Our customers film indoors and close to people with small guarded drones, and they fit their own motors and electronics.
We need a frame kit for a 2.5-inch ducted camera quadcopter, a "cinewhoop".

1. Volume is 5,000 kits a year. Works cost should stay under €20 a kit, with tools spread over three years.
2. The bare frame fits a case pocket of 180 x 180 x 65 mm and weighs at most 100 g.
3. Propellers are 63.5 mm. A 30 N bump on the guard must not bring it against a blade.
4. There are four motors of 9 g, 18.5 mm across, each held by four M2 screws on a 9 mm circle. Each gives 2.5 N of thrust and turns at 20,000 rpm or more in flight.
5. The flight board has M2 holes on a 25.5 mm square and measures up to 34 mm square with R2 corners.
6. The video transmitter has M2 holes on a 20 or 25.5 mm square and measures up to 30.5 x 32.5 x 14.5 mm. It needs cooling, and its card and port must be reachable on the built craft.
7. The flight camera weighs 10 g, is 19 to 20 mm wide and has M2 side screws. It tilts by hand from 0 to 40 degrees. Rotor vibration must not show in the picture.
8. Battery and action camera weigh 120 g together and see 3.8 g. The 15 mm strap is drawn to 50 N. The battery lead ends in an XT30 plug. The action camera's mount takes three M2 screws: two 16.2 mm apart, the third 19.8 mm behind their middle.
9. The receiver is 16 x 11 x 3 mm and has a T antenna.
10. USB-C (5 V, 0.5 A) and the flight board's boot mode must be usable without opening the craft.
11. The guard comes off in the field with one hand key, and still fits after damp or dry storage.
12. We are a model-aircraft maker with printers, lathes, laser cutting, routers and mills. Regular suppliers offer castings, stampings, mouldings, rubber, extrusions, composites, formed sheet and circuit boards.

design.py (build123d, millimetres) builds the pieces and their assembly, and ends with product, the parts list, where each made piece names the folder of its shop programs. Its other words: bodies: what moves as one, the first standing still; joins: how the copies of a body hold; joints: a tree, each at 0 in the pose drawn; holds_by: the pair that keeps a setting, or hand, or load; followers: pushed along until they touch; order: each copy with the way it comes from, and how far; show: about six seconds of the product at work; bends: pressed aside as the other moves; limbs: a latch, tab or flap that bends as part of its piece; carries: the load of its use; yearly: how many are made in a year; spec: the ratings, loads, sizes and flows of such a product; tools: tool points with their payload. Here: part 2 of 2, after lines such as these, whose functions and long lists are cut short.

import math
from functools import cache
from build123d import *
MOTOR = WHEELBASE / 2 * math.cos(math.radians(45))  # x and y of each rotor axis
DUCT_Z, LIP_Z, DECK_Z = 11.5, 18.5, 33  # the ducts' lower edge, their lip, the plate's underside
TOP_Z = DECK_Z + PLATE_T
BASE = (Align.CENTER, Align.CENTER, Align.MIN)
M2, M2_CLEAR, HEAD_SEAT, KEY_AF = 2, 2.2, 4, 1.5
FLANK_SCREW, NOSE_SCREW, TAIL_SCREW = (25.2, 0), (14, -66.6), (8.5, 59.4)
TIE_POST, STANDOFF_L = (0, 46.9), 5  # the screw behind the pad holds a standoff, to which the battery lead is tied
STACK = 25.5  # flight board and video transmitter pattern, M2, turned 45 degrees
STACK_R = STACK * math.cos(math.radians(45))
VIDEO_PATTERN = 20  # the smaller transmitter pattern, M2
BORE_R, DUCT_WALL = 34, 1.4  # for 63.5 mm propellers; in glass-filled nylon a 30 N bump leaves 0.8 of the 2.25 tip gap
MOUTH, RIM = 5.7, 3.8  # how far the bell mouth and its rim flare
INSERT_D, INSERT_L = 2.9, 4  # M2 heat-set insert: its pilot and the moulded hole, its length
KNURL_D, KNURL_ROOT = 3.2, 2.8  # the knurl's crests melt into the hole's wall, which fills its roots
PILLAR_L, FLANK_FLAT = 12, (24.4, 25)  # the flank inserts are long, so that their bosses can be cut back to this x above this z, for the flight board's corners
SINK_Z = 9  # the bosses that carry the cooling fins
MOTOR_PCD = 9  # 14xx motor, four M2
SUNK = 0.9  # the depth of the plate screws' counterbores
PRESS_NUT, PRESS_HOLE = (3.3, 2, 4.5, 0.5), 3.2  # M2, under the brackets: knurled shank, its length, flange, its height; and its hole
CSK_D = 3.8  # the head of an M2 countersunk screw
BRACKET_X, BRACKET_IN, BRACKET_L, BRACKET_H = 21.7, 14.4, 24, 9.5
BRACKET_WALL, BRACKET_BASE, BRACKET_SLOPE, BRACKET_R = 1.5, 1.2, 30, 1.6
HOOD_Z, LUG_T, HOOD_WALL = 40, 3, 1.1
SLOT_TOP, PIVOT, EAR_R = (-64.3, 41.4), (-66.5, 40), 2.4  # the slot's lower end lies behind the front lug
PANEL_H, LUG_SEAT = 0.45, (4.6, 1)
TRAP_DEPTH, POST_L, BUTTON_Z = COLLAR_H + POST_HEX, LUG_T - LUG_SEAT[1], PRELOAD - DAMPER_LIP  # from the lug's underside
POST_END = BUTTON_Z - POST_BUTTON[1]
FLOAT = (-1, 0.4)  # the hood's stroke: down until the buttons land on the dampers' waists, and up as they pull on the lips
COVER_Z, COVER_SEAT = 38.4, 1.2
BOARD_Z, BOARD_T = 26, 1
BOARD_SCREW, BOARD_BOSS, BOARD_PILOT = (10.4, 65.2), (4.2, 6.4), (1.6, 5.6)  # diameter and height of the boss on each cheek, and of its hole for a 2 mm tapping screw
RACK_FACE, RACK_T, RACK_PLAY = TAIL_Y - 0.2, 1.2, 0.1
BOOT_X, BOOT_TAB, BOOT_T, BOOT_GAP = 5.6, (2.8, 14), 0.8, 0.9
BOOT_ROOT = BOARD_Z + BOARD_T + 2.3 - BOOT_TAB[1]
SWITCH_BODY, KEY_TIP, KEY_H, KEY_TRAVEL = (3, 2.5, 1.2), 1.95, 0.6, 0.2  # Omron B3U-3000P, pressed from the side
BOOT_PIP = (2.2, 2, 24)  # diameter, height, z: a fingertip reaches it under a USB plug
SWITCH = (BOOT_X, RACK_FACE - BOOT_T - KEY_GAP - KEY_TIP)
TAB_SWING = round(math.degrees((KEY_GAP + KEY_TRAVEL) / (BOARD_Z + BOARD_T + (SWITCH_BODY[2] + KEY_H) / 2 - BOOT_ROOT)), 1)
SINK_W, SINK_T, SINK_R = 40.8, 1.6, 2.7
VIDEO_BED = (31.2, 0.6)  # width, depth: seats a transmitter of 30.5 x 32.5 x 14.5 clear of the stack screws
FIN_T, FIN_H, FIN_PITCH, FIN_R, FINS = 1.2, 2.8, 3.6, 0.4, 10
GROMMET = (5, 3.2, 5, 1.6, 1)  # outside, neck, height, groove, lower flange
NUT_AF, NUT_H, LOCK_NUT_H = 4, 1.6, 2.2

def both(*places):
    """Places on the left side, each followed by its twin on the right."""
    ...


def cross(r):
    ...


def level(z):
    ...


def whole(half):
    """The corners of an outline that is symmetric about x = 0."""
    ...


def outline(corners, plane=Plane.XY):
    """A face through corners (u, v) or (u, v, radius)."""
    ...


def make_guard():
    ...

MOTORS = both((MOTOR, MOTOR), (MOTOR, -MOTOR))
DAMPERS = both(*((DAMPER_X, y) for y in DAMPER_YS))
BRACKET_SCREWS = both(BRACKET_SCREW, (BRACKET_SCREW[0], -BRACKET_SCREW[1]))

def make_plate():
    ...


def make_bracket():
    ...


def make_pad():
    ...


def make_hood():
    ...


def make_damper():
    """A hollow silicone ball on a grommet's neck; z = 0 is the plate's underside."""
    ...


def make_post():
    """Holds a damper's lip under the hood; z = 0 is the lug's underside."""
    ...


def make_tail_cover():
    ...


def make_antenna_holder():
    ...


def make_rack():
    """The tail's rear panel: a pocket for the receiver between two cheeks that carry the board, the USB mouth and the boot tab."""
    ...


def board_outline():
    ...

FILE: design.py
def make_tail_board():
    with BuildPart() as board:
        extrude(board_outline(), BOARD_T)
        with Locations(level(BOARD_T)), Locations(both(BOARD_SCREW)):
            Hole(M2_CLEAR / 2)
    return board.part


# Cooling fins

FIN_XS = [(k - (FINS - 1) / 2) * FIN_PITCH for k in range(FINS)]
FIN_FIELD = 2 * FIN_PITCH  # beyond this in both directions the corners are bare, for screw heads
SINK_HOLES, SINK_SCREWS = ([(u * d / 2, v * d / 2) for d in patterns for u in (1, -1) for v in (1, -1)] for patterns in ((VIDEO_PATTERN, STACK), (FLANK_SCREW[0] * 2**0.5,)))


def sink_section():
    """The extruded section: two rails at z = 0, the transmitter's bed between them, and the fins below."""
    root, tip, (bed, depth) = -SINK_T, -SINK_T - FIN_H, VIDEO_BED
    fins = [(x + side * FIN_T / 2, z, FIN_R) for x in FIN_XS for side, z in ((-1, root), (-1, tip), (1, tip), (1, root))]
    return [*whole([(SINK_W / 2, root), (SINK_W / 2, 0), (bed / 2, 0), (bed / 2, -depth)]), *fins]


def make_cooling_fins():
    with BuildPart() as sink:
        extrude(outline(sink_section(), Plane.XZ), SINK_W / 2, both=True)
        with BuildSketch():
            RectangleRounded(SINK_W, SINK_W, SINK_R)
        extrude(amount=-SINK_T - FIN_H, mode=Mode.INTERSECT)
        with Locations(level(-SINK_T)), GridLocations(SINK_W + 2 * FIN_FIELD, SINK_W + 2 * FIN_FIELD, 2, 2):
            Box(SINK_W, SINK_W, FIN_H, align=(Align.CENTER, Align.CENTER, Align.MAX), mode=Mode.SUBTRACT)
        with Locations(SINK_HOLES):
            Hole(M2_CLEAR / 2)
        with Locations(Plane((0, 0, -SINK_T), (1, 0, 0), (0, 0, -1))), Locations(SINK_SCREWS):
            CounterSinkHole(M2_CLEAR / 2, CSK_D / 2, counter_sink_angle=90)
    return sink.part


# Bought parts


def hexagon(af, plane=Plane.XY):
    with BuildSketch() as sketch:
        RegularPolygon(af / 2, 6, major_radius=False)
    return plane * sketch.face()


def make_button_screw(length, head=3.5):
    with BuildPart() as screw:
        with BuildSketch(Plane.XZ):
            with BuildLine():
                Polyline((1, 1.3), (0, 1.3), (0, -length), (0.8, -length), (1, 0.2 - length), (1, 0), (head / 2, 0), (head / 2, 0.25))
                RadiusArc((head / 2, 0.25), (1, 1.3), -1.6)
            make_face()
        revolve(axis=Axis.Z)
        extrude(hexagon(KEY_AF, level(1.3)), -0.9, mode=Mode.SUBTRACT)
    return screw.part


def make_countersunk_screw(length):
    with BuildPart() as screw:
        revolve(outline([(0, 0), (CSK_D / 2, 0), (1, 1 - CSK_D / 2), (1, 0.2 - length), (0.8, -length), (0, -length)], Plane.XZ), Axis.Z)
        extrude(hexagon(KEY_AF), -0.8, mode=Mode.SUBTRACT)
    return screw.part


def make_tapping_screw(length):
    with BuildPart() as screw:
        revolve(outline([(0, 1.66), (1.3, 1.66), (1.9, 0.96), (1.9, 0), (1, 0), (1, 1.6 - length), (0.2, -length), (0, -length)], Plane.XZ), Axis.Z)
        with BuildSketch(level(1.66)):
            Rectangle(1.9, 0.5)
            Rectangle(0.5, 1.9)
        extrude(amount=-1, mode=Mode.SUBTRACT)
    return screw.part


def make_press_nut():
    """z = 0 is the face of its flange."""
    shank, length, flange, height = PRESS_NUT
    with BuildPart() as nut:
        Cylinder(shank / 2, length, align=BASE)
        chamfer(nut.edges().sort_by(Axis.Z)[-1], 0.2)
        Cylinder(flange / 2, height, align=(Align.CENTER, Align.CENTER, Align.MAX))
        Hole(M2 / 2)
    return nut.part


def make_hexagon(height):
    """An M2 nut or standoff."""
    with BuildPart() as nut:
        extrude(hexagon(NUT_AF), height)
        Hole(M2 / 2)
    return nut.part


def make_lock_nut():
    with BuildPart() as nut:
        extrude(hexagon(NUT_AF), NUT_H)
        with Locations((0, 0, NUT_H)):
            Cone(1.9, 1.6, LOCK_NUT_H - NUT_H, align=BASE)
        Hole(M2 / 2)
    return nut.part


def make_insert(length):
    """Knurled from its top face, at z = 0, down to a plain pilot."""
    knurl = (KNURL_D + KNURL_ROOT) / 4  # drawn plain, at its mean radius
    with BuildPart() as insert:
        revolve(outline([(M2 / 2, 0), (knurl, 0), (knurl, 0.9 - length), (INSERT_D / 2, 0.6 - length), (INSERT_D / 2, -length), (M2 / 2, -length)], Plane.XZ), Axis.Z)
    return insert.part


def make_grommet():
    d, neck, height, groove, low = GROMMET
    high = low + groove
    with BuildPart() as grommet:
        revolve(outline([(1, 0), (d / 2, 0, 0.5), (d / 2, low), (neck / 2, low), (neck / 2, high), (d / 2, high), (d / 2, height, 0.5), (1, height)], Plane.XZ), Axis.Z)
    return grommet.part


def switch_key(play=0.0, travel=0.0):
    """The switch's key with the flange that keeps it in, or the room that it moves in."""
    plan = [(1 + play, 0.6 - travel), (1 + play, 0.9), (0.7 + play, 0.9), (0.7 + play, KEY_TIP)]
    return outline(whole(plan), level(SWITCH_BODY[2] / 2))


def make_switch():
    with BuildPart() as switch:
        Box(*SWITCH_BODY, align=BASE)
        Box(4, 1.4, 0.15, align=BASE)
        extrude(switch_key(0.03, KEY_TRAVEL), KEY_H / 2 + 0.03, both=True, mode=Mode.SUBTRACT)
    return switch.part


def make_switch_key():
    with BuildPart() as key:
        extrude(switch_key(), KEY_H / 2, both=True)
    return key.part


if __name__ == "__main__":
    bracket, damper, post, insert, grommet, nut = make_bracket(), make_damper(), make_post(), make_insert(INSERT_L), make_grommet(), make_hexagon(NUT_H)
    short, bracket_screw, long = (make_button_screw(length) for length in (5, 4, 8))
    hood_screw, board_screw, press_nut, pillar = make_button_screw(3, head=4), make_tapping_screw(6), make_press_nut(), make_insert(PILLAR_L)
    sunk, stack_screw, lock_nut, over = make_countersunk_screw(5), make_countersunk_screw(12), make_lock_nut(), Rot(180, 0, 0)
    assembly = Compound(children=[
        Location((0, 0, 0)) * make_guard(),  # Guard body-1
        Location((0, 0, DECK_Z)) * make_plate(),  # Arm plate-1
        *[Location((0, 0, TOP_Z), (0, 0, turn)) * bracket for turn in (0, 180)],  # Strap bracket
        Location((0, 0, TOP_Z)) * make_pad(),  # Battery pad-1
        Location((0, 0, 0)) * make_hood(),  # Camera hood-1
        *[Location((x, y, DECK_Z)) * damper for x, y in DAMPERS],  # Damper
        *[Location((x, y, HOOD_Z), (0, 0, 90)) * post for x, y in DAMPERS],  # Damper post
        Location((0, 0, 0)) * make_tail_cover(),  # Tail cover-1
        Location((0, 0, 0)) * make_antenna_holder(),  # Antenna holder-1
        Location((0, 0, 0)) * make_rack(),  # Receiver rack-1
        Location((0, 0, BOARD_Z)) * make_tail_board(),  # Tail board-1
        Location((*SWITCH, BOARD_Z + BOARD_T)) * make_switch(),  # Boot switch-1
        Location((*SWITCH, BOARD_Z + BOARD_T)) * make_switch_key(),  # Boot key-1
        Location((0, 0, SINK_Z), (0, 0, 45)) * make_cooling_fins(),  # Cooling fins-1
        *[Location((x, y, DECK_Z)) * insert for x, y in both(NOSE_SCREW, TAIL_SCREW)],  # Insert
        *[Location((x, y, SINK_Z)) * over * insert for x, y in cross(FLANK_SCREW[0])],  # Insert
        *[Location((x, y, DECK_Z)) * pillar for x, y in both(FLANK_SCREW)],  # Long insert
        *[Location((x, y, TOP_Z - SUNK)) * short for x, y in both(FLANK_SCREW, NOSE_SCREW)],  # Short screw
        *[Location((x, y, HOOD_Z + LUG_T - LUG_SEAT[1])) * hood_screw for x, y in DAMPERS],  # Hood screw
        *[Location((x, y, SINK_Z - SINK_T)) * over * sunk for x, y in cross(FLANK_SCREW[0])],  # Fin screw
        *[Location((x, y, BOARD_Z + BOARD_T)) * board_screw for x, y in both(BOARD_SCREW)],  # Board screw
        *[Location((x, y, TOP_Z + BRACKET_BASE)) * bracket_screw for x, y in BRACKET_SCREWS],  # Bracket screw
        *[Location((x, y, DECK_Z)) * press_nut for x, y in BRACKET_SCREWS],  # Press nut
        *[Location((x, y, COVER_Z - COVER_SEAT)) * long for x, y in both(TAIL_SCREW)],  # Tail screw
        Location((*TIE_POST, TOP_Z)) * sunk,  # Standoff screw-1
        Location((*TIE_POST, DECK_Z - STANDOFF_L)) * make_hexagon(STANDOFF_L),  # Standoff-1
        *[Location((x, y, TOP_Z)) * stack_screw for x, y in cross(STACK_R)],  # Stack screw
        *[Location((x, y, DECK_Z - NUT_H - GROMMET[2])) * grommet for x, y in cross(STACK_R)],  # Grommet
        *[Location((x, y, DECK_Z - NUT_H)) * nut for x, y in cross(STACK_R)],  # Nut
        *[Location((x, y, DECK_Z - NUT_H - GROMMET[2])) * over * lock_nut for x, y in cross(STACK_R)],  # Lock nut
    ])


def copies(name, first, last):
    return [f"{name}-{n}" for n in range(first, last + 1)]


def put(what, way, travel):
    return {"put": what, "from": way, "travel": travel}


def screw(kind, length, start, finish):
    return {"bought": f"{kind} M2x{length}, with locking patch", "material": "stainless steel 304", "finish": finish, "threads": [{"male": True, "d": M2, "pitch": 0.4, "from": [0, 0, -start], "to": [0, 0, -length]}]}


def tapped(z0, z1):
    return [{"male": False, "d": M2, "pitch": 0.4, "from": [0, 0, z0], "to": [0, 0, z1]}]


BLACK = "#26272a plastic"
SOFT_BLACK = "#161618 plastic"
SIDE_SWITCH = "side tactile switch B3U-3000P 12 V 50 mA"
ABOVE, BELOW, AHEAD = [0, 0, 1], [0, 0, -1], [0, -1, 0]

product = {
    "name": "Cinewhoop drone frame, 2.5 inch",
    "yearly": 5000,
    "pieces": {
        "Guard body": {"folder": "guard_body", "material": "PA6-GF30", "finish": BLACK},
        "Arm plate": {"folder": "arm_plate", "material": "phenolic laminate", "finish": "#303134 plastic"},
        "Strap bracket": {"folder": "strap_bracket", "material": "aluminium 7075-T6", "finish": "black anodised"},
        "Battery pad": {"folder": "battery_pad", "material": "rubber EPDM", "finish": "#37383b plastic"},
        "Camera hood": {"folder": "camera_hood", "material": "PA6", "finish": BLACK},
        "Damper": {"folder": "damper", "material": "silicone", "finish": SOFT_BLACK},
        "Damper post": {"folder": "damper_post", "material": "aluminium 6061-T6", "finish": "black anodised", "threads": tapped(POST_L, POST_END)},
        "Tail cover": {"folder": "tail_cover", "material": "PA6", "finish": BLACK},
        "Antenna holder": {"folder": "antenna_holder", "material": "silicone", "finish": SOFT_BLACK},
        "Receiver rack": {"folder": "receiver_rack", "material": "PA6", "finish": BLACK},
        "Tail board": {"folder": "tail_board", "material": "FR4", "finish": "black"},
        "Cooling fins": {"folder": "cooling_fins", "material": "aluminium 6063-T6", "finish": "black anodised"},
        "Boot switch": {"bought": SIDE_SWITCH, "material": "PA6", "finish": "stainless steel"},  # resin with a steel cover and contacts
        "Boot key": {"bought": SIDE_SWITCH, "material": "PA6", "finish": BLACK},
        "Insert": {"bought": f"knurled heat-set insert M2 x {INSERT_L}, {KNURL_D} across", "material": "brass C360", "finish": "brass", "threads": tapped(0, -INSERT_L)},
        "Long insert": {"bought": f"knurled heat-set insert M2 x {PILLAR_L}, {KNURL_D} across", "material": "brass C360", "finish": "brass", "threads": tapped(0, -PILLAR_L)},
        "Press nut": {"bought": "knurled press nut M2 for carbon plate", "material": "stainless steel 303", "finish": "stainless steel", "threads": tapped(PRESS_NUT[1], -PRESS_NUT[3])},
        "Short screw": screw("button head socket screw", 5, 0, "stainless steel"),
        "Hood screw": screw("wide button head socket screw", 3, 0, "blackened steel"),
        "Bracket screw": screw("button head socket screw", 4, 0, "stainless steel"),
        "Tail screw": screw("button head socket screw", 8, 0, "stainless steel"),
        "Board screw": {"bought": "TAPPING 2x6"},
        "Fin screw": screw("countersunk socket screw", 5, 0.9, "blackened steel"),
        "Standoff screw": screw("countersunk socket screw", 5, 0.9, "stainless steel"),
        "Standoff": {"bought": f"hexagon standoff M2 x {STANDOFF_L}, female-female, 4 across flats", "material": "brass C360", "finish": "brass", "threads": tapped(0, STANDOFF_L)},
        "Stack screw": screw("countersunk socket screw", 12, 0.9, "blackened steel"),
        "Grommet": {"bought": "silicone flight controller grommet M2 x 5", "material": "silicone", "finish": SOFT_BLACK},
        "Nut": {"bought": "ISO4032 M2"},
        "Lock nut": {"bought": "ISO10511 M2"},
    },
    "bodies": {"frame": ["Guard body-1"], "camera mount": ["Camera hood-1", *copies("Damper post", 1, 4), *copies("Hood screw", 1, 4)], "key": ["Boot key-1"]},
    "joins": [
        *([insert, "Guard body-1", "press"] for insert in copies("Insert", 1, 8) + copies("Long insert", 1, 2)),  # melted in with a hot tip
        *([nut, "Arm plate-1", "press"] for nut in copies("Press nut", 1, 4)),
        *([damper, "Arm plate-1", "snap"] for damper in copies("Damper", 1, 4)),  # necked in like a grommet
        ["Battery pad-1", "Arm plate-1", "glue"],  # by its adhesive back
        ["Boot switch-1", "Tail board-1", "solder"],
    ],
    # The kit is sold without motors and camera: the four rotors and the camera's tilt are empty seats, and nothing is driven.
    "joints": [
        {"name": "camera float", "type": "slide", "on": "frame", "moves": "camera mount", "at": [0, PIVOT[0], HOOD_Z], "axis": ABOVE, "range": FLOAT, "holds_by": ["Damper-1", "Camera hood-1"]},
        {"name": "boot key", "type": "slide", "on": "frame", "moves": "key", "at": [*SWITCH, BOARD_Z + BOARD_T + SWITCH_BODY[2] / 2], "axis": [0, -1, 0], "range": [0, KEY_TRAVEL]},
    ],
    "followers": [{"joint": "boot key", "between": ["Boot key-1", "boot tab"], "toward": -1}],
    "bends": [[damper, other] for damper, post in zip(copies("Damper", 1, 4), copies("Damper post", 1, 4)) for other in ("Camera hood-1", post)],
    "limbs": [{"name": "boot tab", "of": "Receiver rack-1", "at": [BOOT_X, RACK_FACE - BOOT_T / 2, BOOT_ROOT], "axis": [1, 0, 0], "range": [0, TAB_SWING],
               "box": [[BOOT_X - BOOT_TAB[0] / 2 - 0.3, RACK_FACE - BOOT_T - 0.1, BOOT_ROOT], [BOOT_X + BOOT_TAB[0] / 2 + 0.3, RACK_FACE + BOOT_PIP[1] + 0.1, BOOT_ROOT + BOOT_TAB[1] + 0.3]]}],
    "order": [
        {"put": ["Guard body-1"]},
        put(copies("Insert", 1, 4) + copies("Long insert", 1, 2), ABOVE, 16),
        put(copies("Insert", 5, 8), BELOW, 12),
        put(["Cooling fins-1"], BELOW, 15),
        put(copies("Fin screw", 1, 4), BELOW, 12),
        {"group": "board", "steps": [{"put": ["Tail board-1"]}, put(["Boot switch-1", "Boot key-1"], ABOVE, 6)]},
        {"group": "rack", "steps": [{"put": ["Receiver rack-1"]}, put(["@board"], AHEAD, 16), put(copies("Board screw", 1, 2), ABOVE, 12)]},
        put(["@rack"], ABOVE, 25),
        *({"group": f"mount {n}", "steps": [{"put": [f"Damper-{n}"]}, put([f"Damper post-{n}"], ABOVE, 4)]} for n in range(1, 5)),
        {"group": "hood", "steps": [{"put": ["Camera hood-1"]}, *(put([f"@mount {n}"], BELOW, 6) for n in range(1, 5)), put(copies("Hood screw", 1, 4), ABOVE, 20)]},
        {"group": "deck", "steps": [
            {"put": ["Arm plate-1"]},
            put(copies("Press nut", 1, 4), BELOW, 6),
            put(copies("Stack screw", 1, 4), ABOVE, 15),
            put(copies("Nut", 1, 4), BELOW, 12),
            put(copies("Grommet", 1, 4), BELOW, 12),
            put(copies("Lock nut", 1, 4), BELOW, 6),
            put(copies("Strap bracket", 1, 2), ABOVE, 8),
            put(copies("Bracket screw", 1, 4), ABOVE, 16),
            put(["Standoff screw-1"], ABOVE, 8),
            put(["Standoff-1"], BELOW, 8),
            put(["@hood"], ABOVE, 10),
        ]},
        put(["@deck"], ABOVE, 30),
        put(copies("Short screw", 1, 4), ABOVE, 25),
        {"group": "tail", "steps": [{"put": ["Tail cover-1"]}, {"put": ["Antenna holder-1"], "path": [[0, 2, -2.5], [0, 0, -12]]}]},
        put(["@tail"], ABOVE, 12),
        put(copies("Tail screw", 1, 2), ABOVE, 14),
        put(["Battery pad-1"], ABOVE, 15),
    ],
    "show": [
        {"move": {"camera float": FLOAT[0]}, "seconds": 0.8},
        {"move": {"camera float": FLOAT[1]}, "seconds": 0.8},
        {"move": {"camera float": FLOAT[0] / 2}, "seconds": 0.6},
        {"move": {"camera float": FLOAT[1] / 2}, "seconds": 0.6},
        {"move": {"camera float": 0}, "seconds": 0.6},
        {"move": {"boot tab": TAB_SWING}, "seconds": 1.2},
        {"move": {"boot tab": 0}, "seconds": 1.2},
    ],
    "tools": [{"on": "Camera hood-1", "at": [0, *PIVOT], "payload_kg": 0.01}],  # the flight camera
    "carries": [{"on": ["Battery pad-1"], "newtons": 4.5}],  # battery and action camera, 120 g, at the 3.8 g of full thrust
    # Supply: 5 V at 0.5 A from the USB-C socket, through the tail board, to its JST-SH socket. The 14.8 V pack, its XT30 lead and all other leads come with the owner's flight board.
    "spec": {
        "grams": 95,
        "size": [160, 163, 56],
        "volts": 5,
        "mates": [["Arm plate-1", f"PCD {MOTOR_PCD}"], ["Arm plate-1", f"holes {STACK}"], ["Cooling fins-1", f"holes {STACK}"], ["Cooling fins-1", f"holes {VIDEO_PATTERN}"]],
        "loads": [
            *({"on": "Arm plate-1", "newtons": 2.5, "way": ABOVE, "at": [x, y, DECK_Z]} for x, y in MOTORS),  # thrust
            {"on": "Strap bracket-1", "newtons": 50, "way": ABOVE, "at": [BRACKET_X - BRACKET_WALL / 2, 0, TOP_Z + BRACKET_H]},  # the strap, drawn tight
            {"on": "Guard body-1", "newtons": 30, "way": [-1, 0, 0], "at": [MOTOR + BORE_R + DUCT_WALL + RIM, MOTOR, LIP_Z - 1]},  # a bump on a ring
        ],
    },
}
